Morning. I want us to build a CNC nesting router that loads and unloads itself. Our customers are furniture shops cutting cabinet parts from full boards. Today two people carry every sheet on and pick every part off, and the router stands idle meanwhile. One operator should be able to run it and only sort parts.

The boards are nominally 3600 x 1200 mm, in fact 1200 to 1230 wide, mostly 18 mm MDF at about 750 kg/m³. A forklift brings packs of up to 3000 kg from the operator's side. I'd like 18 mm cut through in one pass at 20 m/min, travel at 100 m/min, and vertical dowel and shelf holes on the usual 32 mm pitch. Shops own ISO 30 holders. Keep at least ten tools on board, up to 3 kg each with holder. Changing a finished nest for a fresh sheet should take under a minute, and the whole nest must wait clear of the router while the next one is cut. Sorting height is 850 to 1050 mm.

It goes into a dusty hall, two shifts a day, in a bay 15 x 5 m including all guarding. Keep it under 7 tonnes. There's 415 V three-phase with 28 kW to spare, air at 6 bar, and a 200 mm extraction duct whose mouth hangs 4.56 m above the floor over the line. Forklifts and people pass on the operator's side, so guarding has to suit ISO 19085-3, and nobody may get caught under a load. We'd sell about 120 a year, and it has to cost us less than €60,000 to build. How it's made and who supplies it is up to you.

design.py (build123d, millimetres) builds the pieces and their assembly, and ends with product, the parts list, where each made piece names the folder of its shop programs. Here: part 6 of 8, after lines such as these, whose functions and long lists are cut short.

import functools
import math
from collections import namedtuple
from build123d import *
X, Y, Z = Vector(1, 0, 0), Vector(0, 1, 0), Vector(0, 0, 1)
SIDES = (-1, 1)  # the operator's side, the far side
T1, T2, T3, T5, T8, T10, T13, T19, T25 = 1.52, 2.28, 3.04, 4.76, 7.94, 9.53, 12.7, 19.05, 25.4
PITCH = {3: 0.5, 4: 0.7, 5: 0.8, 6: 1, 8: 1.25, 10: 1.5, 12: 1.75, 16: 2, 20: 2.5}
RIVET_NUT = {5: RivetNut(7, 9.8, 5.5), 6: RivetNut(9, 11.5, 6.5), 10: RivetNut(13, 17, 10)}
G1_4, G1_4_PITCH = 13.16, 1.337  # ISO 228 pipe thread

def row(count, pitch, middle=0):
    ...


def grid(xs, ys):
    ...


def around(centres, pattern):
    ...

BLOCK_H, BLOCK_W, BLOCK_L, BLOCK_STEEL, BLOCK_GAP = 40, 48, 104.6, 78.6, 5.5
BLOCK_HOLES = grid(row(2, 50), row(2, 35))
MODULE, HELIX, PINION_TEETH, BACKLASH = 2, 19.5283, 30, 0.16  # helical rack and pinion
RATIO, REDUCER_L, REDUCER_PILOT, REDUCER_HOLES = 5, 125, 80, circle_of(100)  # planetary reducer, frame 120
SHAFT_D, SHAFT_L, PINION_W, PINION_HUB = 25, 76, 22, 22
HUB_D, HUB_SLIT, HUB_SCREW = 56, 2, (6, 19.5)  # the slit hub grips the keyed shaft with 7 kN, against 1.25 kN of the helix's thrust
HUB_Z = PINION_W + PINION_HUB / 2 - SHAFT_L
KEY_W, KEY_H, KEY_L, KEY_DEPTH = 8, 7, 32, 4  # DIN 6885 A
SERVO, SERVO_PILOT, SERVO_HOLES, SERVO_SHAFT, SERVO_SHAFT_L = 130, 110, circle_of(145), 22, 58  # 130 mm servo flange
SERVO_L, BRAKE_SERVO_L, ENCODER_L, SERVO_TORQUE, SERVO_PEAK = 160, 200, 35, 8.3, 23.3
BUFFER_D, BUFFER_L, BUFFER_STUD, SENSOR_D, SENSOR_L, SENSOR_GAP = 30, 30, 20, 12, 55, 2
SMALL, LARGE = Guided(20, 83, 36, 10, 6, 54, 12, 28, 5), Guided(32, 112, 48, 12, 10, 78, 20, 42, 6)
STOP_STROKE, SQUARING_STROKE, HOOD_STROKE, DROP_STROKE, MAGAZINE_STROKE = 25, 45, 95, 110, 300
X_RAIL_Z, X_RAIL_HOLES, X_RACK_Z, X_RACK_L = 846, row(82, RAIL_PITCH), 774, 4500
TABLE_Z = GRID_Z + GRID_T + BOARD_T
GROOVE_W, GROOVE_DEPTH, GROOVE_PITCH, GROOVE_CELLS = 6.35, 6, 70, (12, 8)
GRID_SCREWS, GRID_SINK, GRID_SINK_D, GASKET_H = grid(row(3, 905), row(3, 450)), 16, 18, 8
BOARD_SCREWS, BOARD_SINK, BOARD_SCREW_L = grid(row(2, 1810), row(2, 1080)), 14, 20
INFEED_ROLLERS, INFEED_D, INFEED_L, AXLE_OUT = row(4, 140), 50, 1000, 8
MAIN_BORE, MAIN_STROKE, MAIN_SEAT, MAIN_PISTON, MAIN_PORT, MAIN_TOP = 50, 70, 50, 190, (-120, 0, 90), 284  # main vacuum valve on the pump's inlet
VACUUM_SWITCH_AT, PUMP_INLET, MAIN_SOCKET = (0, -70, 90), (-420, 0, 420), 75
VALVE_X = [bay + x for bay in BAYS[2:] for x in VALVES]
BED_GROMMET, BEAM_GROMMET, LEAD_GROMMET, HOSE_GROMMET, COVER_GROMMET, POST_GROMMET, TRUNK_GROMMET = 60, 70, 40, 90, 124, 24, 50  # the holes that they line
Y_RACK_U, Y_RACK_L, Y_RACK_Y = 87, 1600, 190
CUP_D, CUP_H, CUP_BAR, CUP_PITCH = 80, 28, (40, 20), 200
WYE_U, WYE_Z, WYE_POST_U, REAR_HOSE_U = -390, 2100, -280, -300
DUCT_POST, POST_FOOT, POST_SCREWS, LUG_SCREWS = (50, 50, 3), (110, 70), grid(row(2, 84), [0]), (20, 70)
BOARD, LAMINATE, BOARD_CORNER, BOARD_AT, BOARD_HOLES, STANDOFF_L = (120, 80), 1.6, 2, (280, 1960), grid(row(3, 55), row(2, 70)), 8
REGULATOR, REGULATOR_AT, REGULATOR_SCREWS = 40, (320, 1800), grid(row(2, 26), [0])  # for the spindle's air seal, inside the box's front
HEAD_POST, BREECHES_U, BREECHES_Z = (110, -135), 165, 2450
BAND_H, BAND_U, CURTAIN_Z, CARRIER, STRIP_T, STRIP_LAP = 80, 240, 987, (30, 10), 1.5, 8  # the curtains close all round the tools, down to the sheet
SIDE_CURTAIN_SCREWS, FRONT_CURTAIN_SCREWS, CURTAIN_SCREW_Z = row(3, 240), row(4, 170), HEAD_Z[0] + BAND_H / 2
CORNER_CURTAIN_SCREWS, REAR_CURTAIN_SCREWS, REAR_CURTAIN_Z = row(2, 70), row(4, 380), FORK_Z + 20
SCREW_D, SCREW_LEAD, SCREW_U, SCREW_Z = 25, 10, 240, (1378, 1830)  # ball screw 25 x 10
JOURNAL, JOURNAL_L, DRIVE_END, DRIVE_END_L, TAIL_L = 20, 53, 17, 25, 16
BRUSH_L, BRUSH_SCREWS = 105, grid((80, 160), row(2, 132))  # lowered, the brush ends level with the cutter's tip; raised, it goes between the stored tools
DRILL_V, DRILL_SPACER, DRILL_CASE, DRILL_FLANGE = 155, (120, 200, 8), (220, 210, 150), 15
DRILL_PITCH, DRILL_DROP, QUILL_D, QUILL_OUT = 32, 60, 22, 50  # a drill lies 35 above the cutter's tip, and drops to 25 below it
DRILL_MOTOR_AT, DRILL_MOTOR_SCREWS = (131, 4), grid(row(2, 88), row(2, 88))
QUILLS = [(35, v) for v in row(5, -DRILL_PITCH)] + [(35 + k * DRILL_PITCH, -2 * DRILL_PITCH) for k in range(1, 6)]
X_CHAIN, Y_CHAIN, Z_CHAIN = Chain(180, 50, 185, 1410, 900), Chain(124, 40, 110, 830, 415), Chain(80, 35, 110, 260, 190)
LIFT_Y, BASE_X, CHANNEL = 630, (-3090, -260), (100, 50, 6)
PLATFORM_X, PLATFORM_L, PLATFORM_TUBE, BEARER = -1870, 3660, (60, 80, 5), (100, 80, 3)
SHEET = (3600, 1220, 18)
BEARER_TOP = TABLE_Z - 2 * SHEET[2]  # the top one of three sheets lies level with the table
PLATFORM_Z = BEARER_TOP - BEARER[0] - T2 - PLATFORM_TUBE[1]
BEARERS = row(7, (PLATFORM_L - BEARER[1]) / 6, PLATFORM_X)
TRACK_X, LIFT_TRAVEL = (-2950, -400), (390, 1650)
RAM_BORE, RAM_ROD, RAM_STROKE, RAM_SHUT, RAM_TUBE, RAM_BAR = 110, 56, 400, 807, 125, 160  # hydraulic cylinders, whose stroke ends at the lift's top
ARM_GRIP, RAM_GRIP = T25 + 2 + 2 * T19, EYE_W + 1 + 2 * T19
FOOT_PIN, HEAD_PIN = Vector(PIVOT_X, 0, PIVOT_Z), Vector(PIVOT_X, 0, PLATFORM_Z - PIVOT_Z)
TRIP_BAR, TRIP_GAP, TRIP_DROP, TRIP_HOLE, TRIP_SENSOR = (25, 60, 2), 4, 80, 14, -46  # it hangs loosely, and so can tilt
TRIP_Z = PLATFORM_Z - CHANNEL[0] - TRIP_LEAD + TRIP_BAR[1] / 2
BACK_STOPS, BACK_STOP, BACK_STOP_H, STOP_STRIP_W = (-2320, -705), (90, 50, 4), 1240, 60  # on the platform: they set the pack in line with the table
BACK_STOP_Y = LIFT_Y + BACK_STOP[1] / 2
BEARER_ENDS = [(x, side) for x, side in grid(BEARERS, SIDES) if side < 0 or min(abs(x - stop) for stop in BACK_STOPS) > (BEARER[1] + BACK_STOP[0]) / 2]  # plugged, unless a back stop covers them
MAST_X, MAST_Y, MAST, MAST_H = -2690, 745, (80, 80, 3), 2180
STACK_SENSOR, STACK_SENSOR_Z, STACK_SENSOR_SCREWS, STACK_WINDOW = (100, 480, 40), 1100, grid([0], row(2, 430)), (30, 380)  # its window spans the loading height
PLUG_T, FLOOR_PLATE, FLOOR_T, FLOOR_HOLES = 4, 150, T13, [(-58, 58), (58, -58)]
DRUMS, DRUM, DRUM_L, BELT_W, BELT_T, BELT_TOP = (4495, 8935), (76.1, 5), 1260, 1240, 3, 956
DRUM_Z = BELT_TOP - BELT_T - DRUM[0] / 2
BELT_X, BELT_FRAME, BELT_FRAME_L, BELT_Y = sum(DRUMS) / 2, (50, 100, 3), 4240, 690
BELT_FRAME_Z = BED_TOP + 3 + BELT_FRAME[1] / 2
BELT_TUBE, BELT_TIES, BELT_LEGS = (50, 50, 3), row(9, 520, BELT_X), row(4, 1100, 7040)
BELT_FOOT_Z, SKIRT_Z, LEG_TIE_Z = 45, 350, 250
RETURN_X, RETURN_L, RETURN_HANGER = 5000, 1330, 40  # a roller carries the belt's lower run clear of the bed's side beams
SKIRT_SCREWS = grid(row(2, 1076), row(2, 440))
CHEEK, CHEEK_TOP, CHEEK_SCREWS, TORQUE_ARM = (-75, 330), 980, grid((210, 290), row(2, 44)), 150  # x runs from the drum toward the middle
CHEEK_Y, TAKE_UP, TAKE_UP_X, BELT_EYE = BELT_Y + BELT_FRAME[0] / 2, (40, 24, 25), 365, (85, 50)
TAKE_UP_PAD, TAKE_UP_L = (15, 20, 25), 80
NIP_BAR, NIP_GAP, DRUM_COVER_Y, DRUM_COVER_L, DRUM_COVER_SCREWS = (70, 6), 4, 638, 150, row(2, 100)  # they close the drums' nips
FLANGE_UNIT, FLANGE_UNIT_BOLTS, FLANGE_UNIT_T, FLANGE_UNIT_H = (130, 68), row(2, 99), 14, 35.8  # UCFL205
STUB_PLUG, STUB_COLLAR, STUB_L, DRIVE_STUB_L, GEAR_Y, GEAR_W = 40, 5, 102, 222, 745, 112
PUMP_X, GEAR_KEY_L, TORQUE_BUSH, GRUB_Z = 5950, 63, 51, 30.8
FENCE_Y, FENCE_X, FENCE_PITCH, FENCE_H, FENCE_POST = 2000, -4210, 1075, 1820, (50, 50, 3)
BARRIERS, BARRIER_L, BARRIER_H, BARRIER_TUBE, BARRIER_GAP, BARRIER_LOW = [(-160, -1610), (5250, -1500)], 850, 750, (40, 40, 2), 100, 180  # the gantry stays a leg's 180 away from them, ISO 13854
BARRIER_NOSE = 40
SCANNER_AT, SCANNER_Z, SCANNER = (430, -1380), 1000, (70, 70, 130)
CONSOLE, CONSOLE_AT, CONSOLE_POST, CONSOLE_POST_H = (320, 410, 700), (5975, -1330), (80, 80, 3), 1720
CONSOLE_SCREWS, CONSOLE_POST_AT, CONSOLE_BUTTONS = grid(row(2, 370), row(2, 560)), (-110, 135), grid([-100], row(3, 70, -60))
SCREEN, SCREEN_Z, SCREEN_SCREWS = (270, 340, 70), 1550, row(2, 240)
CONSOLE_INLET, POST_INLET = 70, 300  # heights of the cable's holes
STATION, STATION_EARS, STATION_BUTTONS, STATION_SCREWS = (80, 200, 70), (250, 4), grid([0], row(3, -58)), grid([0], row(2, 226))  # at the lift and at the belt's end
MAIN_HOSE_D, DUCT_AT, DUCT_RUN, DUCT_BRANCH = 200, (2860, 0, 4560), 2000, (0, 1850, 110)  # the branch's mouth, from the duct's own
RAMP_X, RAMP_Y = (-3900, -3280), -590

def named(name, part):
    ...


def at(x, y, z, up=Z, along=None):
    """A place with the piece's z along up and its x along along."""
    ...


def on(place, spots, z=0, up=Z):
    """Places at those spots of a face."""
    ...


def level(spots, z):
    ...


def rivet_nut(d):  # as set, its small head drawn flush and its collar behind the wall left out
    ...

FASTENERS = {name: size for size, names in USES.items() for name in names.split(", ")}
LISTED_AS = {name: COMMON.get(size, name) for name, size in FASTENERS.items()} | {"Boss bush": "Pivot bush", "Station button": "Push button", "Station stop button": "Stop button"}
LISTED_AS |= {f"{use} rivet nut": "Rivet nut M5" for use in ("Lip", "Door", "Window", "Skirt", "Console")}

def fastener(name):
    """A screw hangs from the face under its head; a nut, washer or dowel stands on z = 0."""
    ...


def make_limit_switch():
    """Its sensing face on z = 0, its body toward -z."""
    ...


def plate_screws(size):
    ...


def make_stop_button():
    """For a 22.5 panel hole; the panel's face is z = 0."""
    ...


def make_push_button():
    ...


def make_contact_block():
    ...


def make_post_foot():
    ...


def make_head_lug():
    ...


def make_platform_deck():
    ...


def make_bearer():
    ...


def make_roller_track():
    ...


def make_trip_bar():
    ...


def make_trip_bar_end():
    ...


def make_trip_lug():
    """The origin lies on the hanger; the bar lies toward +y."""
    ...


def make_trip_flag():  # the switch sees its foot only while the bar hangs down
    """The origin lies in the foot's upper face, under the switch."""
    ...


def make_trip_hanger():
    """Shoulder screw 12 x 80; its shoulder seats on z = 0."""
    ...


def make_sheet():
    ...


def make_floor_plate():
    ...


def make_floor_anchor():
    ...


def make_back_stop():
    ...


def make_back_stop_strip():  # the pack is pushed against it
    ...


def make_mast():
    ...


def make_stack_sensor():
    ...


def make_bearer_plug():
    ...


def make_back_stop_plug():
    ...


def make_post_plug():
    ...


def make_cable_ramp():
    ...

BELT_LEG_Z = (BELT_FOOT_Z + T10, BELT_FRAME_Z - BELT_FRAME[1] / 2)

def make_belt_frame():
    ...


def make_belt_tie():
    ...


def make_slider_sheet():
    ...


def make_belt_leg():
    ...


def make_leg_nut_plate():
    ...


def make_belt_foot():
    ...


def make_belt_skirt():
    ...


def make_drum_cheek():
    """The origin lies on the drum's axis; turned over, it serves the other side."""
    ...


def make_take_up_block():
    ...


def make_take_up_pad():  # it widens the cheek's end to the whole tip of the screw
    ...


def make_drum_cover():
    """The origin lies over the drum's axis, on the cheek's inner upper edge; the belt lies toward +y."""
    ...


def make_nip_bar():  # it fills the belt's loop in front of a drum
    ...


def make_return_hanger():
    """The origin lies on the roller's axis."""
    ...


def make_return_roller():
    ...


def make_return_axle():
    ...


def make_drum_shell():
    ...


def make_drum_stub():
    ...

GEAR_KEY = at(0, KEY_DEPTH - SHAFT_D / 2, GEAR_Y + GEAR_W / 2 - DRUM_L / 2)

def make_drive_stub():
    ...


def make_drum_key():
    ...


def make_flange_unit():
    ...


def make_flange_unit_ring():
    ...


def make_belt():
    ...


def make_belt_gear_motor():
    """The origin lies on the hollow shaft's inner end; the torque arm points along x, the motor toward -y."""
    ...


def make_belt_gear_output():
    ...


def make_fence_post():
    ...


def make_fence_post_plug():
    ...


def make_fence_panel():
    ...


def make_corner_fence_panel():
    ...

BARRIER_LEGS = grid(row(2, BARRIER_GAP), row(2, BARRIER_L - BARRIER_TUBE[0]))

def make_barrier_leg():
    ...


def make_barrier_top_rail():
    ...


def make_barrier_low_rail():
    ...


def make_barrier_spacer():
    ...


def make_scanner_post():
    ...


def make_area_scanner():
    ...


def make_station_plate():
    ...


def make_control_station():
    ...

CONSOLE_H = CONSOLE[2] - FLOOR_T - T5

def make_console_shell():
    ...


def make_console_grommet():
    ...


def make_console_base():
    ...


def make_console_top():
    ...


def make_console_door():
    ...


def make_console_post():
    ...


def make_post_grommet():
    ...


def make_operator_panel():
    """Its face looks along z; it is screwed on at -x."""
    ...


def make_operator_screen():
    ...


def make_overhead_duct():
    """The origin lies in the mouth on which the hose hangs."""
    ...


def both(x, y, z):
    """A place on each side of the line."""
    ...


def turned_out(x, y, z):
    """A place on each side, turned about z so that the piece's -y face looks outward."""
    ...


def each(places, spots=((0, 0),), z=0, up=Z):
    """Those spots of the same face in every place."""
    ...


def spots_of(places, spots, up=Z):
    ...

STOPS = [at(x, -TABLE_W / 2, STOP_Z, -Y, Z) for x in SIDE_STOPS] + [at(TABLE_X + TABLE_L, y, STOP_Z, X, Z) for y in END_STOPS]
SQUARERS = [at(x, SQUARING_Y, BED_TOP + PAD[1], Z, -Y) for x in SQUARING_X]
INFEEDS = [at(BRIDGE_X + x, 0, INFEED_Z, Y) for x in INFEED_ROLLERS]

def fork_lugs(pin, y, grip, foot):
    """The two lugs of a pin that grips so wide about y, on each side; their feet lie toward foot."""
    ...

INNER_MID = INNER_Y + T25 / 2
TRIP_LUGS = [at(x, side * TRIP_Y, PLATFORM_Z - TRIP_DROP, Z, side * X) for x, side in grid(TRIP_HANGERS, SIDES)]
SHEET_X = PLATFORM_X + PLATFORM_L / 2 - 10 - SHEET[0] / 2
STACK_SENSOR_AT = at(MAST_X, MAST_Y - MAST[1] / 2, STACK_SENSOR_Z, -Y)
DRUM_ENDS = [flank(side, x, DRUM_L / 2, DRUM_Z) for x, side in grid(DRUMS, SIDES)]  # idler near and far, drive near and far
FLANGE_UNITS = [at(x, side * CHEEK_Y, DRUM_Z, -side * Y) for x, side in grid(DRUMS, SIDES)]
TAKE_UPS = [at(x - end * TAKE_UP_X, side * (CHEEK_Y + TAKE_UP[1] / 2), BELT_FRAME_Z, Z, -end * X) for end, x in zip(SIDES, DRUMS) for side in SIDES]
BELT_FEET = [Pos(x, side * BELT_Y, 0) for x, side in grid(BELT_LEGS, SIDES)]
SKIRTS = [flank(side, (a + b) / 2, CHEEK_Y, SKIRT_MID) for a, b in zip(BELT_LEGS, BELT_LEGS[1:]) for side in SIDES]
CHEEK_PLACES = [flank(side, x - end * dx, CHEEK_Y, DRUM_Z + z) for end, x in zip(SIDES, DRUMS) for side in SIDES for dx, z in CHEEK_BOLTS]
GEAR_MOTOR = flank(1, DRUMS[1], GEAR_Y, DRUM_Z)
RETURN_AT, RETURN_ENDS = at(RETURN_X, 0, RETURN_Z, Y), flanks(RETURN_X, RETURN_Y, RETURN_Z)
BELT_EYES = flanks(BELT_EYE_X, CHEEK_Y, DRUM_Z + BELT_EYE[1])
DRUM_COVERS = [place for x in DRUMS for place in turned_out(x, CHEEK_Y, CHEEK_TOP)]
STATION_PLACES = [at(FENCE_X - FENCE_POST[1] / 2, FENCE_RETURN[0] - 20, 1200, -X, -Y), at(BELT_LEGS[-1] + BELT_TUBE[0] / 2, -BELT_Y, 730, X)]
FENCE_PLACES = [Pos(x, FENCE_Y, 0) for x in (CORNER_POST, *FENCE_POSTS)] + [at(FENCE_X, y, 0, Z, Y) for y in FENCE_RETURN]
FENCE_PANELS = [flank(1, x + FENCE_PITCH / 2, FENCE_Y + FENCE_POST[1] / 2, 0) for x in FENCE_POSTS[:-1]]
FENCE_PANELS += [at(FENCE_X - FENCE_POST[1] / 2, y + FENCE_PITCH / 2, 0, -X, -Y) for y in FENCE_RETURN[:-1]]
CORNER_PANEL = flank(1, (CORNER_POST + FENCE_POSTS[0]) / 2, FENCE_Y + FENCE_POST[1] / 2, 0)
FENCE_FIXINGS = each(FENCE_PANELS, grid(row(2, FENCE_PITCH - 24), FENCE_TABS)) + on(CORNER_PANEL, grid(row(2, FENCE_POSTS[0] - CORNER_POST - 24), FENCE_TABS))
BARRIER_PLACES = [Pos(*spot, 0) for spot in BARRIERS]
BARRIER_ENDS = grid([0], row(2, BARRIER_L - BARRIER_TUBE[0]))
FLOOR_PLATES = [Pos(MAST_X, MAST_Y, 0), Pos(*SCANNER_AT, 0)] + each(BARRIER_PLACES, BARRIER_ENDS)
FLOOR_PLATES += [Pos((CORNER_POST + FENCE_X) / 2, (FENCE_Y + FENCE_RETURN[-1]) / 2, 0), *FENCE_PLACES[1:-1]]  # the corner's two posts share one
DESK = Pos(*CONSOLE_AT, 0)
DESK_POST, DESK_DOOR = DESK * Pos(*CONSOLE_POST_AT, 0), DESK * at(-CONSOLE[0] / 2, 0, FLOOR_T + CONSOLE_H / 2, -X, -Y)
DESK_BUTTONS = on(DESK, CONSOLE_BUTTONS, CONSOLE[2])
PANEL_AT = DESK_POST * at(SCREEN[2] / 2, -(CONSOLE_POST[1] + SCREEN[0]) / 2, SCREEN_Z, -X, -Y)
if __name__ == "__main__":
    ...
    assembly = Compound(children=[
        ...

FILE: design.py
        *[Pos(x, 0, PLATFORM_Z + PLATFORM_TUBE[1]) * make_platform_deck() for x in row(2, PLATFORM_L / 2, PLATFORM_X)],  # Platform deck
        *[Pos(x, 0, BEARER_TOP - BEARER[0] / 2) * make_bearer() for x in BEARERS],  # Bearer
        *[at(x, side * (LIFT_Y - PLUG_T), BEARER_TOP - BEARER[0] / 2, side * Y, Z) * make_bearer_plug() for x, side in BEARER_ENDS],  # Bearer plug
        *[at(sum(TRACK_X) / 2, side * LIFT_Y, PLATFORM_Z - CHANNEL[0] / 2, -side * Y) * make_roller_track() for side in SIDES],  # Roller track
        *[p * make_head_lug() for p in fork_lugs(HEAD_PIN, INNER_MID, ARM_GRIP, Z)],  # Head lug
        *[p * make_trip_bar() for p in both(PLATFORM_X, LIFT_Y + TRIP_GAP + TRIP_BAR[0] / 2, TRIP_Z)],  # Trip bar
        *[Pos(x, 0, TRIP_Z) * make_trip_bar_end() for x in row(2, PLATFORM_L - TRIP_BAR[0], PLATFORM_X)],  # Trip bar end
        *[p * make_trip_lug() for p in TRIP_LUGS],  # Trip lug
        *[Pos(p.position) * make_trip_flag() for p in each(TRIP_LUGS, [(0, TRIP_SENSOR)], -SENSOR_GAP)],  # Trip flag
        *[p * make_trip_hanger() for p in each(TRIP_LUGS, z=TRIP_DROP, up=-Z)],  # Trip hanger
        *[p * fastener("Trip hanger nut") for p in each(TRIP_LUGS, z=TRIP_DROP + PLATFORM_TUBE[2])],  # Trip hanger nut
        *[p * named("Trip switch", make_limit_switch()) for p in each(TRIP_LUGS, [(0, TRIP_SENSOR)], 0, -Z)],  # Trip switch
        *[p * fastener("Trip switch nut") for p in each(TRIP_LUGS, [(0, TRIP_SENSOR)], T5)],  # Sensor nut
        *[Pos(SHEET_X, 0, BEARER_TOP + k * SHEET[2]) * make_sheet() for k in range(2)],  # Sheet
        Pos(SHEET_X, 0, TABLE_Z) * named("Top sheet", make_sheet()),  # Top sheet-1
        *[p * make_floor_plate() for p in FLOOR_PLATES[:2]],  # Floor plate
        *[Pos(x, BACK_STOP_Y, (BACK_STOP_H + PLATFORM_Z) / 2) * make_back_stop() for x in BACK_STOPS],  # Back stop
        *[at(x, LIFT_Y, (BACK_STOP_H + BEARER_TOP) / 2, -Y) * make_back_stop_strip() for x in BACK_STOPS],  # Back stop strip
        *[Pos(x, BACK_STOP_Y, BACK_STOP_H) * make_back_stop_plug() for x in BACK_STOPS],  # Back stop plug
        Pos(MAST_X, MAST_Y, (MAST_H + FLOOR_T) / 2) * make_mast(),  # Mast-1
        Pos(MAST_X, MAST_Y, MAST_H) * make_post_plug(),  # Post plug-1
        STACK_SENSOR_AT * make_stack_sensor(),  # Stack sensor-1
        *[p * fastener("Stack sensor screw") for p in on(STACK_SENSOR_AT, STACK_SENSOR_SCREWS, 10)],  # Cap screw M6x25

        Pos(sum(RAMP_X) / 2, RAMP_Y, 0) * make_cable_ramp(),  # Cable ramp-1
        # Conveyor
        *[p * make_belt_frame() for p in turned_out(BELT_X, BELT_Y, BELT_FRAME_Z)],  # Belt frame
        *[Pos(x, 0, z) * make_belt_tie() for x, z in grid(BELT_TIES, [BELT_TOP - BELT_T - T2 - BELT_TUBE[0] / 2]) + grid(BELT_LEGS, [LEG_TIE_Z])],  # Belt tie
        *[Pos(x, 0, BELT_TOP - BELT_T - T2) * make_slider_sheet() for x in row(2, BELT_FRAME_L / 2, BELT_X)],  # Slider sheet
        *[p * make_belt_leg() for x in BELT_LEGS for p in turned_out(x, BELT_Y, sum(BELT_LEG_Z) / 2)],  # Belt leg
        *[p * make_leg_nut_plate() for p in each(BELT_FEET, z=BELT_FOOT_Z)],  # Leg nut plate
        *[p * make_belt_foot() for p in BELT_FEET],  # Belt foot
        *[p * fastener("Belt foot nut") for p in each(BELT_FEET, z=BELT_FOOT_Z, up=-Z)],  # Belt foot nut
        *[p * make_belt_skirt() for p in SKIRTS],  # Belt skirt
        *[p * fastener("Skirt screw") for p in each(SKIRTS, SKIRT_SCREWS, T2)],  # Button screw M5x12
        *[p * named("Skirt rivet nut", rivet_nut(5)) for p in each(SKIRTS, SKIRT_SCREWS)],  # Rivet nut M5
        *[at(x, side * (CHEEK_Y + T10 / 2) - end * T10 / 2, DRUM_Z, end * Y, -end * X) * make_drum_cheek() for end, x in zip(SIDES, DRUMS) for side in SIDES],  # Drum cheek
        *[p * named("Cheek rivet nut", rivet_nut(10)) for p in CHEEK_PLACES],  # Cheek rivet nut
        *[p * fastener("Cheek bolt") for p in each(CHEEK_PLACES, z=T10)],  # Cheek bolt
        *[p * make_take_up_block() for p in TAKE_UPS],  # Take up block
        *[p * fastener("Take up screw") for p in spots_of(TAKE_UPS, [(CHEEK[1] - TAKE_UP_X + TAKE_UP_L, 0, 0)], X)],  # Take up screw
        *[p * fastener("Take up nut") for p in spots_of(TAKE_UPS, [(TAKE_UP[2] / 2, 0, 0)], X)],  # Take up nut
        *[p * make_take_up_pad() for end, x in zip(SIDES, DRUMS) for p in both(x - end * (CHEEK[1] - TAKE_UP_PAD[2] / 2), CHEEK_Y + T10 + TAKE_UP_PAD[0] / 2, BELT_FRAME_Z)],  # Take up pad
        *[p * make_drum_cover() for p in DRUM_COVERS],  # Drum cover
        *[p * fastener("Drum cover screw") for p in each(DRUM_COVERS, grid(DRUM_COVER_SCREWS, [-T10 / 2]), T2)],  # Button screw M5x10
        *[Pos(x - end * ((DRUM[0] + NIP_BAR[1]) / 2 + NIP_GAP), 0, DRUM_Z) * make_nip_bar() for end, x in zip(SIDES, DRUMS)],  # Nip bar
        *[p * make_flange_unit() for p in FLANGE_UNITS],  # Flange unit
        *[p * make_flange_unit_ring() for p in FLANGE_UNITS],  # Flange unit ring
        *[p * at(*(way * (SHAFT_D / 2 + 5) + Z * GRUB_Z), way) * fastener("Flange unit grub") for p in FLANGE_UNITS for way in (Y, X)],  # Flange unit grub
        *[p * fastener("Flange unit bolt") for p in each(FLANGE_UNITS, grid(FLANGE_UNIT_BOLTS, [0]), -T10, -Z)],  # Flange unit bolt
        *[p * fastener("Flange unit nut") for p in each(FLANGE_UNITS, grid(FLANGE_UNIT_BOLTS, [0]), FLANGE_UNIT_T)],  # Flange unit nut
        *[at(x, 0, DRUM_Z, Y) * make_drum_shell() for x in DRUMS],  # Drum shell
        *[p * make_drum_stub() for p in DRUM_ENDS[:3]],  # Drum stub
        DRUM_ENDS[3] * make_drive_stub(),  # Drive stub-1
        DRUM_ENDS[3] * GEAR_KEY * make_drum_key(),  # Drum key-1
        Pos(BELT_X, 0, DRUM_Z) * make_belt(),  # Belt-1
        *[p * make_return_hanger() for p in RETURN_ENDS],  # Return hanger
        RETURN_AT * make_return_axle(),  # Return axle-1
        RETURN_AT * make_return_roller(),  # Return roller-1
        *[p * fastener("Return axle screw") for p in each(RETURN_ENDS, z=T5)],  # Cap screw M6x16
        GEAR_MOTOR * make_belt_gear_motor(),  # Belt gear motor-1
        GEAR_MOTOR * make_belt_gear_output(),  # Belt gear output-1
        GEAR_MOTOR * Pos(TORQUE_ARM, 0, CHEEK_Y + T10 - GEAR_Y + TORQUE_BUSH) * fastener("Torque arm bolt"),  # Torque arm bolt-1
        *[p * named("Belt eye", make_limit_switch()) for p in each(BELT_EYES, z=-10, up=-Z)],  # Belt eye
        *[p * fastener("Belt eye nut") for p in each(BELT_EYES, z=T10)],  # Sensor nut
        # Guards and console
        *[p * named("Barrier plate", make_floor_plate()) for p in FLOOR_PLATES[2:6]],  # Barrier plate
        *[p * named("Fence plate", make_floor_plate()) for p in FLOOR_PLATES[6:]],  # Fence plate
        *[p * make_floor_anchor() for p in each([*FLOOR_PLATES, DESK], FLOOR_HOLES, FLOOR_T)],  # Floor anchor
        *[p * make_fence_post() for p in [place * Pos(0, 0, (FENCE_H + FLOOR_T) / 2) for place in FENCE_PLACES]],  # Fence post
        *[p * make_fence_post_plug() for p in each(FENCE_PLACES, z=FENCE_H)],  # Fence post plug
        *[p * make_fence_panel() for p in FENCE_PANELS],  # Fence panel
        CORNER_PANEL * make_corner_fence_panel(),  # Corner fence panel-1
        *[p * fastener("Fence screw") for p in each(FENCE_FIXINGS, z=3)],  # Fence screw
        *[p * named("Post rivet nut", rivet_nut(6)) for p in FENCE_FIXINGS + on(STACK_SENSOR_AT, STACK_SENSOR_SCREWS)],  # Post rivet nut
        *[p * make_barrier_leg() for p in each(BARRIER_PLACES, BARRIER_LEGS, (BARRIER_H - BARRIER_TUBE[0] + FLOOR_T) / 2)],  # Barrier leg
        *[p * make_barrier_top_rail() for p in each(BARRIER_PLACES, grid(row(2, BARRIER_GAP), [-BARRIER_NOSE / 2]), BARRIER_H - BARRIER_TUBE[0] / 2)],  # Barrier top rail
        *[p * make_barrier_low_rail() for p in each(BARRIER_PLACES, grid(row(2, BARRIER_GAP), [0]), BARRIER_LOW)],  # Barrier low rail
        *[p * make_barrier_spacer() for p in each(BARRIER_PLACES, BARRIER_ENDS, BARRIER_H - BARRIER_TUBE[0] / 2)],  # Barrier spacer
        Pos(*SCANNER_AT, (SCANNER_Z - T8 + FLOOR_T) / 2) * make_scanner_post(),  # Scanner post-1
        Pos(*SCANNER_AT, SCANNER_Z - T8) * named("Scanner seat", make_post_foot()),  # Scanner seat-1
        Pos(*SCANNER_AT, SCANNER_Z) * make_area_scanner(),  # Area scanner-1
        *[p * fastener("Scanner screw") for p in on(Pos(*SCANNER_AT, SCANNER_Z), POST_SCREWS, -T8, -Z)],  # Cap screw M6x16
        DESK * make_console_base(),  # Console base-1
        DESK * Pos(0, 0, FLOOR_T + CONSOLE_H / 2) * make_console_shell(),  # Console shell-1
        DESK * at(0, CONSOLE[1] / 2 - T2, CONSOLE_INLET, Y) * make_console_grommet(),  # Console grommet-1
        *[p * named("Console rivet nut", rivet_nut(5)) for p in on(DESK_DOOR, CONSOLE_SCREWS)],  # Rivet nut M5
        DESK * Pos(0, 0, CONSOLE[2] - T5) * make_console_top(),  # Console top-1
        DESK_DOOR * make_console_door(),  # Console door-1
        *[p * fastener("Console screw") for p in on(DESK_DOOR, CONSOLE_SCREWS, T2)],  # Button screw M5x12
        *[p * named("Console button", make_push_button()) for p in DESK_BUTTONS[1:]],  # Console button
        DESK_BUTTONS[0] * named("Console stop button", make_stop_button()),  # Console stop button-1
        *[p * named("Console contact block", make_contact_block()) for p in each(DESK_BUTTONS, z=-T5)],  # Console contact block
        DESK_POST * Pos(0, 0, (FLOOR_T + CONSOLE_POST_H) / 2) * make_console_post(),  # Console post-1
        DESK_POST * at(0, CONSOLE_POST[2] - CONSOLE_POST[1] / 2, POST_INLET, -Y) * make_post_grommet(),  # Post grommet-1
        DESK_POST * Pos(0, 0, CONSOLE_POST_H) * make_post_plug(),  # Post plug-2
        PANEL_AT * make_operator_panel(),  # Operator panel-1
        PANEL_AT * Pos(0, 0, SCREEN[2] - 3) * make_operator_screen(),  # Operator screen-1
        *[DESK_POST * at(0, CONSOLE_POST[2] - CONSOLE_POST[1] / 2, SCREEN_Z + z, Y) * fastener("Operator panel screw") for z in SCREEN_SCREWS],  # Operator panel screw
        *[p * make_station_plate() for p in STATION_PLACES],  # Station plate
        *[p * make_control_station() for p in each(STATION_PLACES, z=T8)],  # Control station
        *[p * fastener("Station screw") for p in each(STATION_PLACES, STATION_SCREWS, T8 + STATION_EARS[1])],  # Button screw M5x10
        *[p * named("Station stop button", make_stop_button()) for p in each(STATION_PLACES, STATION_BUTTONS[:1], T8 + STATION[2])],  # Stop button
        *[p * named("Station button", make_push_button()) for p in each(STATION_PLACES, STATION_BUTTONS[1:], T8 + STATION[2])],  # Push button
        Pos(*DUCT_AT) * make_overhead_duct(),  # Overhead duct-1
    ])

    # ------------------------------------------------------------ Names of copies
    PLACED, USED = {}, {}
    for shape in assembly.children:
        listed = LISTED_AS.get(shape.label, shape.label)
        PLACED.setdefault(listed, []).append(shape)
        USED.setdefault(shape.label, []).append(f"{listed}-{len(PLACED[listed])}")

    def copies(names):
        """All copies of the pieces named; a name with a number stands for that copy."""
        return [copy for name in names.split(", ") for copy in USED.get(name, [name])]

    def share(names, k, of):
        """The copies that belong to the k-th of several like assemblies."""
        return ", ".join(copy for name in names.split(", ") for copy in USED[name][k * len(USED[name]) // of:(k + 1) * len(USED[name]) // of])

    def shape_of(copy):
        name, number = copy.rsplit("-", 1)
        return PLACED[name][int(number) - 1]

    @functools.cache
    def box_of(copy):
        return shape_of(copy).bounding_box()

    def point(place, *spot):
        return [round(v, 3) for v in (place * Pos(*spot or (0, 0, 0))).position]

    def joined(how, names, others):
        """Each copy is joined to those of the others that it meets."""
        meet = lambda a, b: all(low < top + 0.4 for p, q in ((a, b), (b, a)) for low, top in zip(p.min, q.max))
        return [[a, b, how] for a in copies(names) for b in copies(others) if a != b and meet(box_of(a), box_of(b))]

    # ------------------------------------------------------------ Pieces
    STEEL, SHEET_STEEL, S355, ALUMINIUM = "mild steel S235", "steel DC01", "structural steel S355", "aluminium 6061-T6"
    WHITE, BLACK, GREY, RED, ORANGE, YELLOW = "white paint", "black paint", "light grey paint", "red paint", "#e07a14 paint", "yellow paint"
    MADE = {
        (STEEL, WHITE): "Near side beam, Far side beam, Side beam cap, Sill, Bed post, Corner post, Upper tie, Lower tie, Foot plate, Foot gusset, X buffer block, Tray arm, X chain tray, "
        "Stop edge, Table edge, Joist, End joist, Table deck, Port stub, Bridge deck, Bridge cheek, Dust grate, Vacuum manifold, Manifold cap, Manifold outlet, Outlet stub, Service panel, "
        "Squaring pad, Setter pad, Leg foot, Pinion guard, Leg shelf, Leg column, Leg gusset, Leg flange, Chain angle, Leg seat, Beam bottom, Beam top, Beam face, Beam back, Beam end rib, Beam rib, Beam end cover, Y buffer block, Y chain tray, "
        "Cup arm, Post arm, Cup hanger, Post foot, Wye post, Magazine pad, Head post, Y chain bracket, "
        "Base channel, Base end, Floor tie, Pack seat, Anchor lug, Switch arm, Switch post, Platform beam, Platform tie, Platform deck, Bearer, Roller track, Floor plate, Back stop, Back stop strip, Mast, "
        "Belt frame, Belt tie, Belt leg, Leg nut plate, Drum cheek, Take up block, Take up pad, Return hanger, X switch bracket, Lift conduit, Trip flag, Station plate, Console base, Console top, Console post",
        (STEEL, "bright steel"): "Rail seat, Left rail seat, Y rail seat, Y rack seat",
        (STEEL, "zinc steel"): "Squaring finger, Drive plate, Jack block, Striker, Z cam, Bearing retainer, Drill spacer, Axle washer, Drum shell, Drum stub, Drive stub, Pusher stub, Hood stub, Hood plate",
        (STEEL, BLACK): "Floor trunk, Trunk riser",
        (STEEL, GREY): "Fence plate, Fence post, Scanner post, Scanner seat",
        (STEEL, ORANGE): "Barrier plate, Barrier leg, Barrier top rail, Barrier low rail, Barrier spacer",
        (STEEL, YELLOW): "Trip bar, Trip bar end, Trip lug, Drum cover, Nip bar",
        (STEEL, RED): "Side curtain rail, Front curtain rail",
        (SHEET_STEEL, WHITE): "Dust trough, Trough end, Bed panel, Valve panel, End panel, Drive cover, Drive cover top, Rear cover, Rear cover end, Valve box, Valve box front, "
        "Near head cover, Far head cover, Cover gusset, Head door, Slider sheet, Belt skirt, Console shell, Console door",
        (SHEET_STEEL, "zinc steel"): "Pusher hood, Pusher end, Y pinion guard",
        (SHEET_STEEL, BLACK): "Valve box lid",
        (S355, WHITE): "Foot lug, Head lug, Outer arm, Inner arm, Outer arm tube, Inner arm tube, Torque tube, Ram lug, Arm boss",
        (S355, "bright steel"): "Outer roller stub, Inner roller stub",
        ("steel C45", "blackened steel"): "Foot pin, Arm pin, Ram pin, Lift roller, Thrust block, Floating block, Nut housing, Bearing spacer",
        ("steel C45", "bright steel"): "Centre axle",
        ("alloy steel 42CrMo4", "zinc steel"): "Service pin",
        (ALUMINIUM, "anodised aluminium"): "Stop block, Cup bar, Fork bar, Carriage plate, Carriage shelf, Z motor plate, Slide riser, Slide plate, Z chain spacer",
        ("phosphor bronze", "bronze"): "Thrust washer",
        ("phenolic laminate", "#3a2a22 plastic"): "Grid plate",
        ("MDF", "#4a382c plastic"): "Spoilboard",
        ("acetal (POM)", "black plastic"): "Pusher lip",
        ("PC", "clear"): "Head window",
        ("FR4", "green plastic"): "Head board",
    }
    SAME_SHAPE = {"Scanner seat": "Post foot", "Pusher stub": "Dust stub", "Hood stub": "Dust stub",
                  "Fence plate": "Floor plate", "Barrier plate": "Floor plate", "Outer arm": "Scissor arm", "Inner arm": "Scissor arm"}

    def threads(spots, d, depth, out=Z, pitch=None, male=False):
        return [{"male": male, "d": d, "pitch": pitch or PITCH[d], "from": list(Vector(*spot)), "to": list(Vector(*spot) - out * depth)} for spot in spots]

    def bought(names, sold_as, material, finish, grams=None, **more):
        return {name: {"bought": sold_as, "material": material, "finish": finish, **({"grams": grams} if grams else {}), **more} for name in names.split(", ")}

    def air_cylinder(body, rod_name, size, stroke, grams, more=""):
        sold_as = f"guided air cylinder {size.bore} x {stroke}, with two reed switches 24 V{more}"
        return bought(body, sold_as, ALUMINIUM, "anodised aluminium", grams[0]) | bought(rod_name, sold_as, "steel C45", "chrome", grams[1], threads=threads(plate_screws(size), 6, size.plate, X))

    def roller(shell, axle, length, grams):
        sold_as, ends = f"gravity roller {INFEED_D} x {length}, with ball bearings", [t for end in SIDES for t in threads([(0, 0, end * (length / 2 + AXLE_OUT))], 6, 15, end * Z)]
        return bought(shell, sold_as, STEEL, "zinc steel", grams[0]) | bought(axle, sold_as, STEEL, "zinc steel", grams[1], threads=ends)

    def sensor(names, kind):
        return bought(names, kind + ", 24 V, PNP", "brass C360", "nickel", 25, threads=threads([(0, 0, 0)], SENSOR_D, SENSOR_L - 6, pitch=1, male=True))

    def rivet_nuts(names, d):
        size = RIVET_NUT[d]
        return bought(names, f"blind rivet nut M{d}, reduced head, steel", STEEL, "zinc steel", threads=threads([(0, 0, size.thread - size.length)], d, size.thread))

    SERVO_NAME, BRAKE_SERVO_NAME = (f"AC servo motor 400 V 1.3 kW {SERVO_TORQUE} N m, absolute encoder{more}" for more in ("", ", 24 V spring brake 19.6 N m"))
    REDUCER_NAME, SCREW_NAME = f"planetary reducer {RATIO}:1, frame 120, with a clamp collar for the motor shaft", f"ball screw and nut {SCREW_D} x {SCREW_LEAD}, 29 kN"
    SPINDLE_NAME, DRILL_NAME = "air-cooled ATC spindle motor 380 V 9 kW 24000 rpm ISO 30, with fan, thermal switch and clamp sensors", "drill block: gearbox with 10 spindles at 32 mm on air cylinders, motor 400 V 1.7 kW"
    RAM_NAME, GEAR_NAME = f"hydraulic cylinder {RAM_BORE}/{RAM_ROD} x {RAM_STROKE} with greased bronze bushes in its eyes, side ports and hose-burst valve, 180 bar", "hollow-shaft worm gear motor 400 V 0.75 kW 20:1"
    BEARING_STEEL, PLASTIC = "bearing steel 100Cr6", "PA6-GF30"
    ZONE_VALVE_NAME, MAIN_VALVE_NAME = "ball valve DN25 with hose tail, riser and O-ring flange", f"3/2 vacuum valve DN70 with clamp socket, air cylinder {MAIN_BORE} x {MAIN_STROKE} and bistable pilot valve 24 V 2 W"
    BREECHES_NAME = "duct breeches 200 / 100 / 100 with mounting lug, and in each leg a damper on a pneumatic rotary actuator, 2 N m"
    BOUGHT = {
        **{LISTED_AS[name]: {"bought": size} for name, size in FASTENERS.items()},
        "Board standoff": {"bought": f"STANDOFF M3x{STANDOFF_L}"},
        **bought("Bed foot", "levelling foot M20 x 120, base 100, 2000 kg", STEEL, "zinc steel", threads=threads([(0, 0, 144)], 20, 120, male=True)),
        **bought("Belt foot", "levelling foot M12 x 60, base 60, 500 kg", STEEL, "zinc steel", threads=threads([(0, 0, 84)], 12, 60, male=True)),
        **bought("Floor anchor", "concrete screw 10 x 80", STEEL, "zinc steel"),
        **bought("Lift anchor", "concrete screw 10 x 120", STEEL, "zinc steel"),
        **bought("X rail", "profile rail 25, 4900 long", BEARING_STEEL, "ground steel"),
        **bought("Y rail", "profile rail 25, 1960 long", BEARING_STEEL, "ground steel"),
        **bought("Z rail", "profile rail 25, 660 long", BEARING_STEEL, "ground steel"),
        **bought("X guide block, Y guide block, Z guide block", "recirculating ball carriage 25, long, 32.7 kN", BEARING_STEEL, "grey steel", 690, threads=threads(level(BLOCK_HOLES, BLOCK_H), 6, 8)),
        **bought("X rack", f"helical rack, module {MODULE}, {X_RACK_L} long, hardened and ground", "steel C45", "blackened steel"),
        **bought("Y rack", f"helical rack, module {MODULE}, {Y_RACK_L} long, hardened and ground", "steel C45", "blackened steel"),
        **bought("Pinion", f"helical pinion, module {MODULE}, {PINION_TEETH} teeth, hardened and ground, with keyway and clamp hub", "case-hardening steel 16MnCr5", "ground steel", threads=threads([(0, -HUB_D / 2, HUB_Z)], 6, 12.5, -Y) + threads([(-HUB_SLIT / 2, HUB_SCREW[1], HUB_Z)], 8, 18, X)),
        **bought("Pinion key", f"round-ended key 8 x 7 x {KEY_L}, DIN 6885", "steel C45", "bright steel"),
        **bought("Drum key", f"round-ended key 8 x 7 x {GEAR_KEY_L}, DIN 6885", "steel C45", "bright steel"),
        **bought("Reducer", REDUCER_NAME, "steel C45", "grey steel", 4300, threads=threads(level(SERVO_HOLES, REDUCER_L), 8, 18) + threads(REDUCER_HOLES, 8, 18, -Z)),
        **bought("Reducer output", REDUCER_NAME, "steel C45", "bright steel", 1700),
        **bought("Reducer input", REDUCER_NAME, "steel C45", "bright steel", 600),
        **bought("Servo", SERVO_NAME, "aluminium A380", BLACK, 5100),
        **bought("Servo rotor", SERVO_NAME, "steel C45", "bright steel", 2000),
        **bought("Z servo", BRAKE_SERVO_NAME, "aluminium A380", BLACK, 7000),
        **bought("Z servo rotor", BRAKE_SERVO_NAME, "steel C45", "bright steel", 2000),
        **bought("X buffer, Y buffer", "polyurethane buffer 30 x 30, M8 stud", "TPU", "black rubber", 35, threads=threads([(0, 0, 0)], 8, BUFFER_STUD, male=True)),
        **sensor("X limit switch, Y limit switch, Z limit switch", "inductive sensor M12 x 1, flush, range 6 mm, normally closed"),
        **sensor("Toe guard switch", "inductive sensor M12 x 1, flush, range 6 mm, normally closed"),
        **sensor("Trip switch", "inductive safety sensor M12 x 1, flush, range 4 mm, two outputs that are on while it sees steel"),
        **sensor("Belt eye", "through-beam photoelectric sensor M12 x 1, sold as a pair of sender and receiver, range 5 m"),
        **rivet_nuts("Rivet nut M5", 5),
        **rivet_nuts("Post rivet nut", 6),
        **rivet_nuts("Cheek rivet nut", 10),
        **bought("X energy chain", f"energy chain {X_CHAIN.width} x {X_CHAIN.height}, R {X_CHAIN.radius}", PLASTIC, "black plastic", 6500),
        **bought("Y energy chain", f"energy chain {Y_CHAIN.width} x {Y_CHAIN.height}, R {Y_CHAIN.radius}", PLASTIC, "black plastic", 2600),
        **bought("Z energy chain", f"energy chain {Z_CHAIN.width} x {Z_CHAIN.height}, R {Z_CHAIN.radius}", PLASTIC, "black plastic", 700),
        **air_cylinder("Stop cylinder", "Stop rod", SMALL, STOP_STROKE, (420, 260)),
        **air_cylinder("Squaring cylinder", "Squaring rod", SMALL, SQUARING_STROKE, (500, 300)),
        **air_cylinder("Hood cylinder", "Hood rod", SMALL, HOOD_STROKE, (750, 420)),
        **air_cylinder("Drop cylinder", "Drop rod", LARGE, DROP_STROKE, (2100, 1300), " and a spring-applied rod lock, 480 N"),
        **air_cylinder("Magazine cylinder", "Magazine rod", LARGE, MAGAZINE_STROKE, (3500, 2500)),
        **bought("Zone gasket", f"sponge strip {GROOVE_W} x {GASKET_H}, cut and bonded to a ring", "foam", "black rubber"),
        **{name: spec for name, hole in (("Bed grommet", BED_GROMMET), ("Beam grommet", BEAM_GROMMET), ("Box grommet", LEAD_GROMMET), ("Hose grommet", HOSE_GROMMET),
                                         ("Cover grommet", COVER_GROMMET), ("Console grommet", LEAD_GROMMET), ("Post grommet", POST_GROMMET), ("Trunk grommet", TRUNK_GROMMET))
           for spec in bought(name, f"rubber grommet for a {hole} mm hole", "rubber NBR", "black rubber").values()},
        **bought("Outlet edging", "edge protector strip, bonded to a ring", "rubber NBR", "black rubber"),
        **bought("Port seal", "self-adhesive sponge ring gasket 48 x 35 x 3", "foam", "black rubber"),
        **bought("Earth lug", "ring terminal M8 for the 16 mm2 earth wire", "copper", "tin-plated steel"),
        **bought("Earth lock washer", "toothed lock washer M8, DIN 6798", "spring steel", "zinc steel"),
        **bought("Bearing shim", "shim ring 37 x 47 x 0.3, DIN 988", "spring steel", "bright steel"),
        **roller("Infeed roller", "Infeed axle", INFEED_L, (2000, 900)),
        **roller("Return roller", "Return axle", RETURN_L, (2600, 1200)),
        **bought("Tool setter", "tool length setter, 24 V", "stainless steel 304", "stainless steel", 600),
        **bought("Zone valve", ZONE_VALVE_NAME, "brass CW617N", "nickel"),
        **bought("Valve ball", ZONE_VALVE_NAME, "stainless steel 304", "stainless steel"),
        **bought("Valve lever", "valve lever for a 9 mm square", "PP", "dark grey plastic"),
        **bought("Junction box", "terminal enclosure IP54 with four heavy-duty sockets 500 V 35 A", STEEL, GREY, 9000),
        **bought("Valve island", "valve island, 12 stations, 24 V 1 W each", ALUMINIUM, "dark grey plastic", 900),
        **bought("Air service unit", "filter, regulator and dump valve G1/2, 24 V, 10 bar", "aluminium A380", GREY, 1100),
        **bought("Purge regulator", "air regulator with 0.1 micron filter and push-in ports, set to 2.7 bar", "aluminium A380", GREY, 230, threads=threads(REGULATOR_SCREWS, 5, 12, -Z)),
        **bought("Vacuum pump", "dry rotary vane vacuum pump 400 V 7.5 kW, 250 m3/h, with intake filter and relief valve", "cast iron", "dark grey paint", 190000),
        **bought("Main vacuum valve", MAIN_VALVE_NAME, "aluminium A380", GREY, threads=threads([VACUUM_SWITCH_AT], G1_4, 15, -Y, G1_4_PITCH)),
        **bought("Main valve poppet", MAIN_VALVE_NAME, "stainless steel 304", "stainless steel"),
        **bought("Vacuum switch", "vacuum switch G1/4, 24 V, PNP", "stainless steel 304", "stainless steel", 90, threads=threads([(0, 0, 0)], G1_4, 9, pitch=G1_4_PITCH, male=True)),
        **bought("Spoilboard screw", f"nylon low head screw M8 x {BOARD_SCREW_L}", "PA6", "white plastic", threads=threads([(0, 0, 0)], 8, BOARD_SCREW_L, male=True)),
        **bought("Oil distributor", "oil distributor with five metering valves", "brass C360", "brass", 220),
        **bought("Control station", "three-button control box IP65 with its contacts, 24 V", "PC", "yellow plastic", 380, threads=threads(level(STATION_BUTTONS, STATION[2]), 22, 10, pitch=1.5)),
        **bought("Lubricator", "oil pump with timer and 2 litre tank, 24 V 25 W", "PC", "#b09a30 plastic", 3200),
        **bought("Stop button, Console stop button", "emergency stop button 22 mm, 40 mm head, twist release", "PA6", "red plastic", 30, threads=threads([(0, 0, 0)], 22, 20, pitch=1.5, male=True)),
        **bought("Push button, Console button", "push button 22 mm", "PA6", "green plastic", 20, threads=threads([(0, 0, 0)], 22, 20, pitch=1.5, male=True)),
        **bought("Contact block, Console contact block", "contact block with fixing ring, 2 NC + 1 NO, 24 V", "PA6", "grey plastic", 35, threads=threads([(0, 0, 0)], 22, 22, pitch=1.5)),
        **bought("Suction cup", f"vacuum suction cup {CUP_D} mm, flat, nitrile, 170 N", "rubber NBR", "black rubber"),
        **bought("Cup fitting", "suction cup fitting G1/4", "brass C360", "nickel", threads=threads([(0, 0, 9)], G1_4, 9, pitch=G1_4_PITCH, male=True)),
        **bought("Vacuum fitting", "push-in fitting G1/4 for 8 mm tube", "brass C360", "nickel", threads=threads([(0, 0, 0)], G1_4, 9, pitch=G1_4_PITCH, male=True)),
        **bought("Dust wye", "duct wye 100 / 100 / 100 with mounting lug", "galvanised steel DX51D", "zinc steel", 2200, threads=threads([(WYE_POST_U - DUCT_POST[0] / 2 - WYE_U, 0, z) for z in LUG_SCREWS], 8, 16, X)),
        **bought("Dust breeches", BREECHES_NAME, "galvanised steel DX51D", "zinc steel", 4300, threads=threads([(HEAD_POST[0] - BREECHES_U, HEAD_POST[1] + DUCT_POST[0] / 2, z) for z in LUG_SCREWS], 8, 14, -Y)),
        **bought("Duct damper", BREECHES_NAME, "galvanised steel DX51D", "zinc steel"),
        **bought("Hose clamp", f"hose clamp {MAIN_HOSE_D} with cuff", STEEL, BLACK, 350),
        **bought("Overhead duct", f"spiral duct {MAIN_HOSE_D} with 90 degree bend and a 76 mm branch", "galvanised steel DX51D", "zinc steel"),
        **bought("Tool fork", "ISO 30 tool gripper clip", "acetal (POM)", "white plastic"),
        **bought("Tool holder, Stored holder", "tool holder ISO 30, with ER32 clamp collet and pull stud", "case-hardening steel 16MnCr5", "ground steel"),
        **bought("Router cutter, Stored cutter", "carbide router cutter 12 mm", "tool steel O1", "grey steel"),
        **{name: spec for name, screws in (("Side curtain", SIDE_CURTAIN_SCREWS), ("Front curtain", FRONT_CURTAIN_SCREWS), ("Corner curtain", CORNER_CURTAIN_SCREWS), ("Rear curtain", REAR_CURTAIN_SCREWS))
           for spec in bought(name, "strip curtain of soft, fabric-reinforced PVC in a carrier, ISO 19085-3", "PVC", "#d8cbb0 plastic", flexible=name != "Rear curtain", threads=threads(grid(screws, [0]), 5, CARRIER[1])).values()},
        **bought("Thrust bearing outer, Thrust bearing inner", "sealed angular contact ball bearing 7204, 20 x 47 x 14", BEARING_STEEL, "ground steel", 53),
        **bought("Floating bearing outer, Floating bearing inner", "sealed deep groove ball bearing 6004, 20 x 42 x 12", BEARING_STEEL, "ground steel", 34),
        **bought("Screw circlip", "external circlip 20 x 1.2, DIN 471", "spring steel", "blackened spring steel"),
        **bought("Pin circlip, Roller circlip", "external circlip 40 x 1.75, DIN 471", "spring steel", "blackened spring steel"),
        **bought("Z bumper", "polyurethane ring buffer 40 x 27 x 20", "TPU", "yellow rubber"),
        **bought("Ball screw", SCREW_NAME, BEARING_STEEL, "bright steel", threads=threads([(0, 0, JOURNAL_L)], JOURNAL, 20, pitch=1, male=True)),
        **bought("Ball nut", SCREW_NAME, BEARING_STEEL, "grey steel"),
        **bought("Screw lock nut", "precision lock nut M20 x 1", "steel C45", "blackened steel", threads=threads([(0, 0, 8)], JOURNAL, 8, pitch=1)),
        **bought("Z coupling", f"backlash-free jaw coupling with clamp hubs, {DRIVE_END} / {SERVO_SHAFT}, 60 N m", ALUMINIUM, "anodised aluminium"),
        **bought("Spindle", SPINDLE_NAME, ALUMINIUM, "anodised aluminium", 17600),
        **bought("Spindle fan cover", SPINDLE_NAME, ALUMINIUM, BLACK, 4500),
        **bought("Spindle shaft", SPINDLE_NAME, "alloy steel 42CrMo4", "ground steel", 7500),
        **bought("Hood brush", "strip brush, nylon, bent to a ring", "PA6", "black plastic", 350, threads=threads(BRUSH_SCREWS, 4, 10)),
        **bought("Drill block", DRILL_NAME, ALUMINIUM, "anodised aluminium", 15000, threads=threads(level(around([DRILL_MOTOR_AT], DRILL_MOTOR_SCREWS), DRILL_CASE[2]), 6, 16)),
        **bought("Drill motor", DRILL_NAME, "aluminium A380", BLACK, 6000),
        **bought("Drill motor rotor, Drill sleeve", DRILL_NAME, "alloy steel 42CrMo4", "ground steel"),
        **bought("Drill quill", DRILL_NAME, "alloy steel 42CrMo4", "ground steel", threads=threads([(0, QUILL_D / 2, 10 - QUILL_OUT)], 5, 6, Y)),
        **bought("Drill bit", "carbide dowel drill 8 x 70, shank 10", "tool steel O1", "blackened steel"),
        **bought("Pivot bush, Roller bush", "wrapped composite bush 40 x 44 x 25", "phosphor bronze", "tin-plated steel"),
        **bought("Centre bush", "wrapped composite bush 60 x 65 x 25", "phosphor bronze", "tin-plated steel"),
        **bought("Ram barrel", RAM_NAME, STEEL, BLACK, 22400),
        **bought("Ram rod", RAM_NAME, "steel C45", "chrome", 19280),
        **bought("Power pack", "hydraulic power pack 400 V 5.5 kW, 180 bar, 24 V lowering valve", STEEL, BLACK, 62000),
        **bought("Trip hanger", f"socket shoulder screw 12 x {TRIP_DROP}, M10, ISO 7379", "alloy steel 42CrMo4", "blackened steel", threads=threads([(0, 0, 0)], 10, 16, male=True)),
        **bought("Sheet", "MDF sheet 3600 x 1220 x 18", "MDF", "#c9a582 paint", prop=True),
        **bought("Top sheet", "melamine-faced MDF sheet 3600 x 1220 x 18", "MDF", "#45464c paint", prop=True),
        **bought("Back stop plug", "tube plug 90 x 50", "HDPE", "white plastic", 25),
        **bought("Bearer plug", "tube plug 100 x 80", "HDPE", "white plastic", 40),
        **bought("Post plug", "tube plug 80 x 80", "HDPE", "white plastic", 35),
        **bought("Fence post plug", "tube plug 50 x 50", "HDPE", "black plastic", 12),
        **bought("Stack sensor", "laser line sensor that looks across at the pack's edge and measures its top, with an over-height output, 24 V 3 W", "ABS", "#a8d0dc plastic", 900),
        **bought("Cable ramp", "floor cable protector", "PVC", "yellow plastic"),
        **bought("Flange unit", "two-bolt flange bearing UCFL205", "cast iron", "green paint", 535),
        **bought("Flange unit ring", "two-bolt flange bearing UCFL205", BEARING_STEEL, "bright steel", 86, threads=[t for way in (Y, X) for t in threads([way * 16.85 + Z * GRUB_Z], 6, 4.35, way)]),
        **bought("Belt", f"conveyor belt {BELT_W} x {BELT_T}, with a hinge lacing", "rubber NBR", "#34383e rubber"),
        **bought("Belt gear motor", GEAR_NAME, "aluminium A380", "blue paint", 14000),
        **bought("Belt gear output", GEAR_NAME, "steel C45", "bright steel", 2200),
        **bought("Fence panel", "machine guard mesh panel 1020 x 1670", STEEL, BLACK, 9500),
        **bought("Corner fence panel", "machine guard mesh panel 335 x 1670", STEEL, BLACK, 4800),
        **bought("Area scanner", "safety laser scanner, 24 V 5 W", "PC", "#e07a14 plastic", 700, threads=threads(POST_SCREWS, 6, 12, -Z)),

        **bought("Operator panel", "touch panel 24 V 20 W", ALUMINIUM, WHITE, 3200, threads=threads([(-SCREEN[0] / 2, y, SCREEN[2] / 2) for y in SCREEN_SCREWS], 8, 16, -X)),
        **bought("Operator screen", "touch panel 24 V 20 W", "glass", "black plastic"),
    }

    # ------------------------------------------------------------ What moves as one
    DRIVE_CASE = "Drive plate, Drive plate screw, Jack block, Jack block screw, Jack screw, Reducer, Reducer screw, Servo, Servo screw"
    EARTHING, OILING = "Earth lug, Earth lock washer, Earth screw", "Oil distributor, Distributor screw"
    DRIVE_NAMES, HANDS = ("near x", "far x", "y"), ("near", "far")
    BODIES = {
        "frame": "Sill",
        "gantry": "X guide block, Leg foot, Pinion guard, X block screw, Leg shelf, Leg column, Leg gusset, Leg flange, Leg washer, Leg bolt, Leg dowel, Drive cover, Drive cover top, Drive cover screw, Chain angle, Chain angle screw, X chain screw, "
        "Leg seat, Beam bottom, Beam top, Beam face, Beam back, Beam grommet, Beam end rib, Beam rib, Beam end cover, Beam cover screw, Push button, Stop button, Contact block, Y rail seat, Y rail, Y rack seat, Y rack, Y track screw, "
        "Y buffer block, Y buffer, Y limit switch, Y switch nut, Y chain tray, Y energy chain, Y tray screw, Lubricator, Lubricator screw, Valve island-2, Beam island screw, Cup arm, Post arm, Cup hanger, Rear cover, Rear cover end, "
        "Rear cover screw, Cover grommet, Drop cylinder, Cylinder screw, Post foot-1, Wye foot screw, Wye post, Dust wye, Wye screw, Magazine pad, Magazine cylinder, "
        + ", ".join((share(DRIVE_CASE, 0, 3), share(DRIVE_CASE, 1, 3), share(EARTHING, 1, 5), share(EARTHING, 2, 5), share(OILING, 0, 2))),
        "carriage": "Y guide block, Carriage plate, Y block screw, Striker, Carriage shelf, Carriage screw, Y pinion guard, Y guard screw, Valve box, Valve box front, Box grommet, Purge regulator, Regulator screw, Outlet edging, Y chain bracket, Y chain screw, Y chain nut, Valve box screw, Valve box lid, Lid screw, Board standoff, "
        "Head board, Board screw, Valve island-3, Head island screw, Head island nut, Post foot-2, Head post screw, Head post, Dust breeches, Breeches screw, Near head cover, Far head cover, Cover gusset, Head cover screw, Head door, Head window, "
        "Door rivet nut, Window rivet nut, Window washer, Door screw, Side curtain rail, Front curtain rail, Side curtain, Front curtain, Corner curtain, Rear corner screw, Guard screw, Z rail, Z rail screw, Thrust block, Floating block, Bearing block screw, Thrust bearing outer, Floating bearing outer, "
        "Bearing shim, Bearing retainer, Retainer screw, Z bumper, Z motor plate, Z servo, Z motor screw, Z energy chain, Z chain screw, Z limit switch, Z switch nut, Hose clamp, " + ", ".join((share(DRIVE_CASE, 2, 3), share(EARTHING, 3, 5), share(OILING, 2, 4))),
        "slide": "Z guide block, Slide riser, Slide plate, Z block screw, Ball nut, Nut housing, Ball nut screw, Nut housing screw, Spindle, Spindle fan cover, Spindle screw, Hood cylinder, "
        "Hood cylinder screw, Drill spacer, Drill block, Drill block screw, Drill motor, Drill motor screw, Z cam, Z cam screw, Z chain spacer, Chain spacer screw, " + share(OILING, 3, 4),
        **{f"{name} pinion": share("Reducer output, Pinion key, Pinion, Pinion set screw, Pinion clamp screw", k, 3) for k, name in enumerate(DRIVE_NAMES)},
        **{f"{name} rotor": share("Servo rotor, Reducer input", k, 3) for k, name in enumerate(DRIVE_NAMES)},
        "z screw": "Ball screw, Thrust bearing inner, Floating bearing inner, Screw circlip, Bearing spacer, Screw lock nut, Z coupling, Z servo rotor",
        "spindle": "Spindle shaft, Tool holder, Router cutter",
        "hood": "Hood rod, Hood plate, Hood stub, Hood screw, Hood brush, Brush screw",
        "drill motor": "Drill motor rotor",
        "pusher damper": "Duct damper-1",
        "hood damper": "Duct damper-2",
        "vacuum poppet": "Main valve poppet",
        **{f"drill gear {k + 1}": f"Drill sleeve-{k + 1}" for k in range(len(QUILLS))},
        **{f"drill {k + 1}": share("Drill quill, Drill bit, Drill set screw", k, len(QUILLS)) for k in range(len(QUILLS))},
        **{f"valve {k + 1}": share("Valve ball, Valve lever", k, len(VALVE_X)) for k in range(len(VALVE_X))},
        "magazine": "Magazine rod, Fork bar, Fork bar screw, Tool fork, Fork screw, Stored holder, Stored cutter, Rear curtain, Rear curtain screw",
        "pusher": "Drop rod-3, Drop rod-4, Pusher hood, Pusher end, Pusher stub, Pusher screw, Pusher lip, Lip rivet nut, Lip washer, Lip screw",
        **{f"{hand} cups": f"Drop rod-{k + 1}, " + share("Cup bar, Cup bar screw, Cup fitting, Suction cup, Vacuum fitting", k, 2) for k, hand in enumerate(HANDS)},
        **{f"stop {k + 1}": share("Stop rod, Stop block, Stop block screw", k, len(STOPS)) for k in range(len(STOPS))},
        **{f"squaring {k + 1}": share("Squaring rod, Squaring finger, Finger screw", k, len(SQUARERS)) for k in range(len(SQUARERS))},
        **{f"infeed roller {k + 1}": f"Infeed roller-{k + 1}" for k in range(len(INFEEDS))},
        "outer arms": "Outer arm, Outer arm tube, Outer roller stub, Arm boss, Boss bush, " + share("Pivot bush, Centre bush, Roller circlip", 0, 2),
        "inner arms": "Inner arm, Inner arm tube, Torque tube, Ram lug, Inner roller stub, Centre axle, Thrust washer, Axle washer, Axle screw, Ram pin, " + share("Pivot bush, Centre bush, Roller circlip", 1, 2) + ", " + share("Pin circlip", 2, 3),
        **{f"lift roller {k + 1}": share("Lift roller, Roller bush", k, 4) for k in range(4)},
        **{f"{hand} barrel": f"Ram barrel-{k + 1}" for k, hand in enumerate(HANDS)},
        **{f"{hand} rod": f"Ram rod-{k + 1}" for k, hand in enumerate(HANDS)},
        "platform": "Platform beam, Platform tie, Platform deck, Bearer, Bearer plug, Roller track, Head lug, Back stop, Back stop strip, Back stop plug, Trip hanger, Trip hanger nut, Trip flag, Sheet, Arm pin, " + share("Pin circlip", 1, 3),
        "trip bar": "Trip bar, Trip bar end, Trip lug, Trip switch, Trip switch nut",
        "top sheet": "Top sheet",
        "return roller": "Return roller",
        "idler drum": "Drum shell-1, Drum stub-1, Drum stub-2, " + share("Flange unit ring, Flange unit grub", 0, 2),
        "drive drum": "Drum shell-2, Drum stub-3, Drive stub, Drum key, Belt gear output, " + share("Flange unit ring, Flange unit grub", 1, 2),
    }
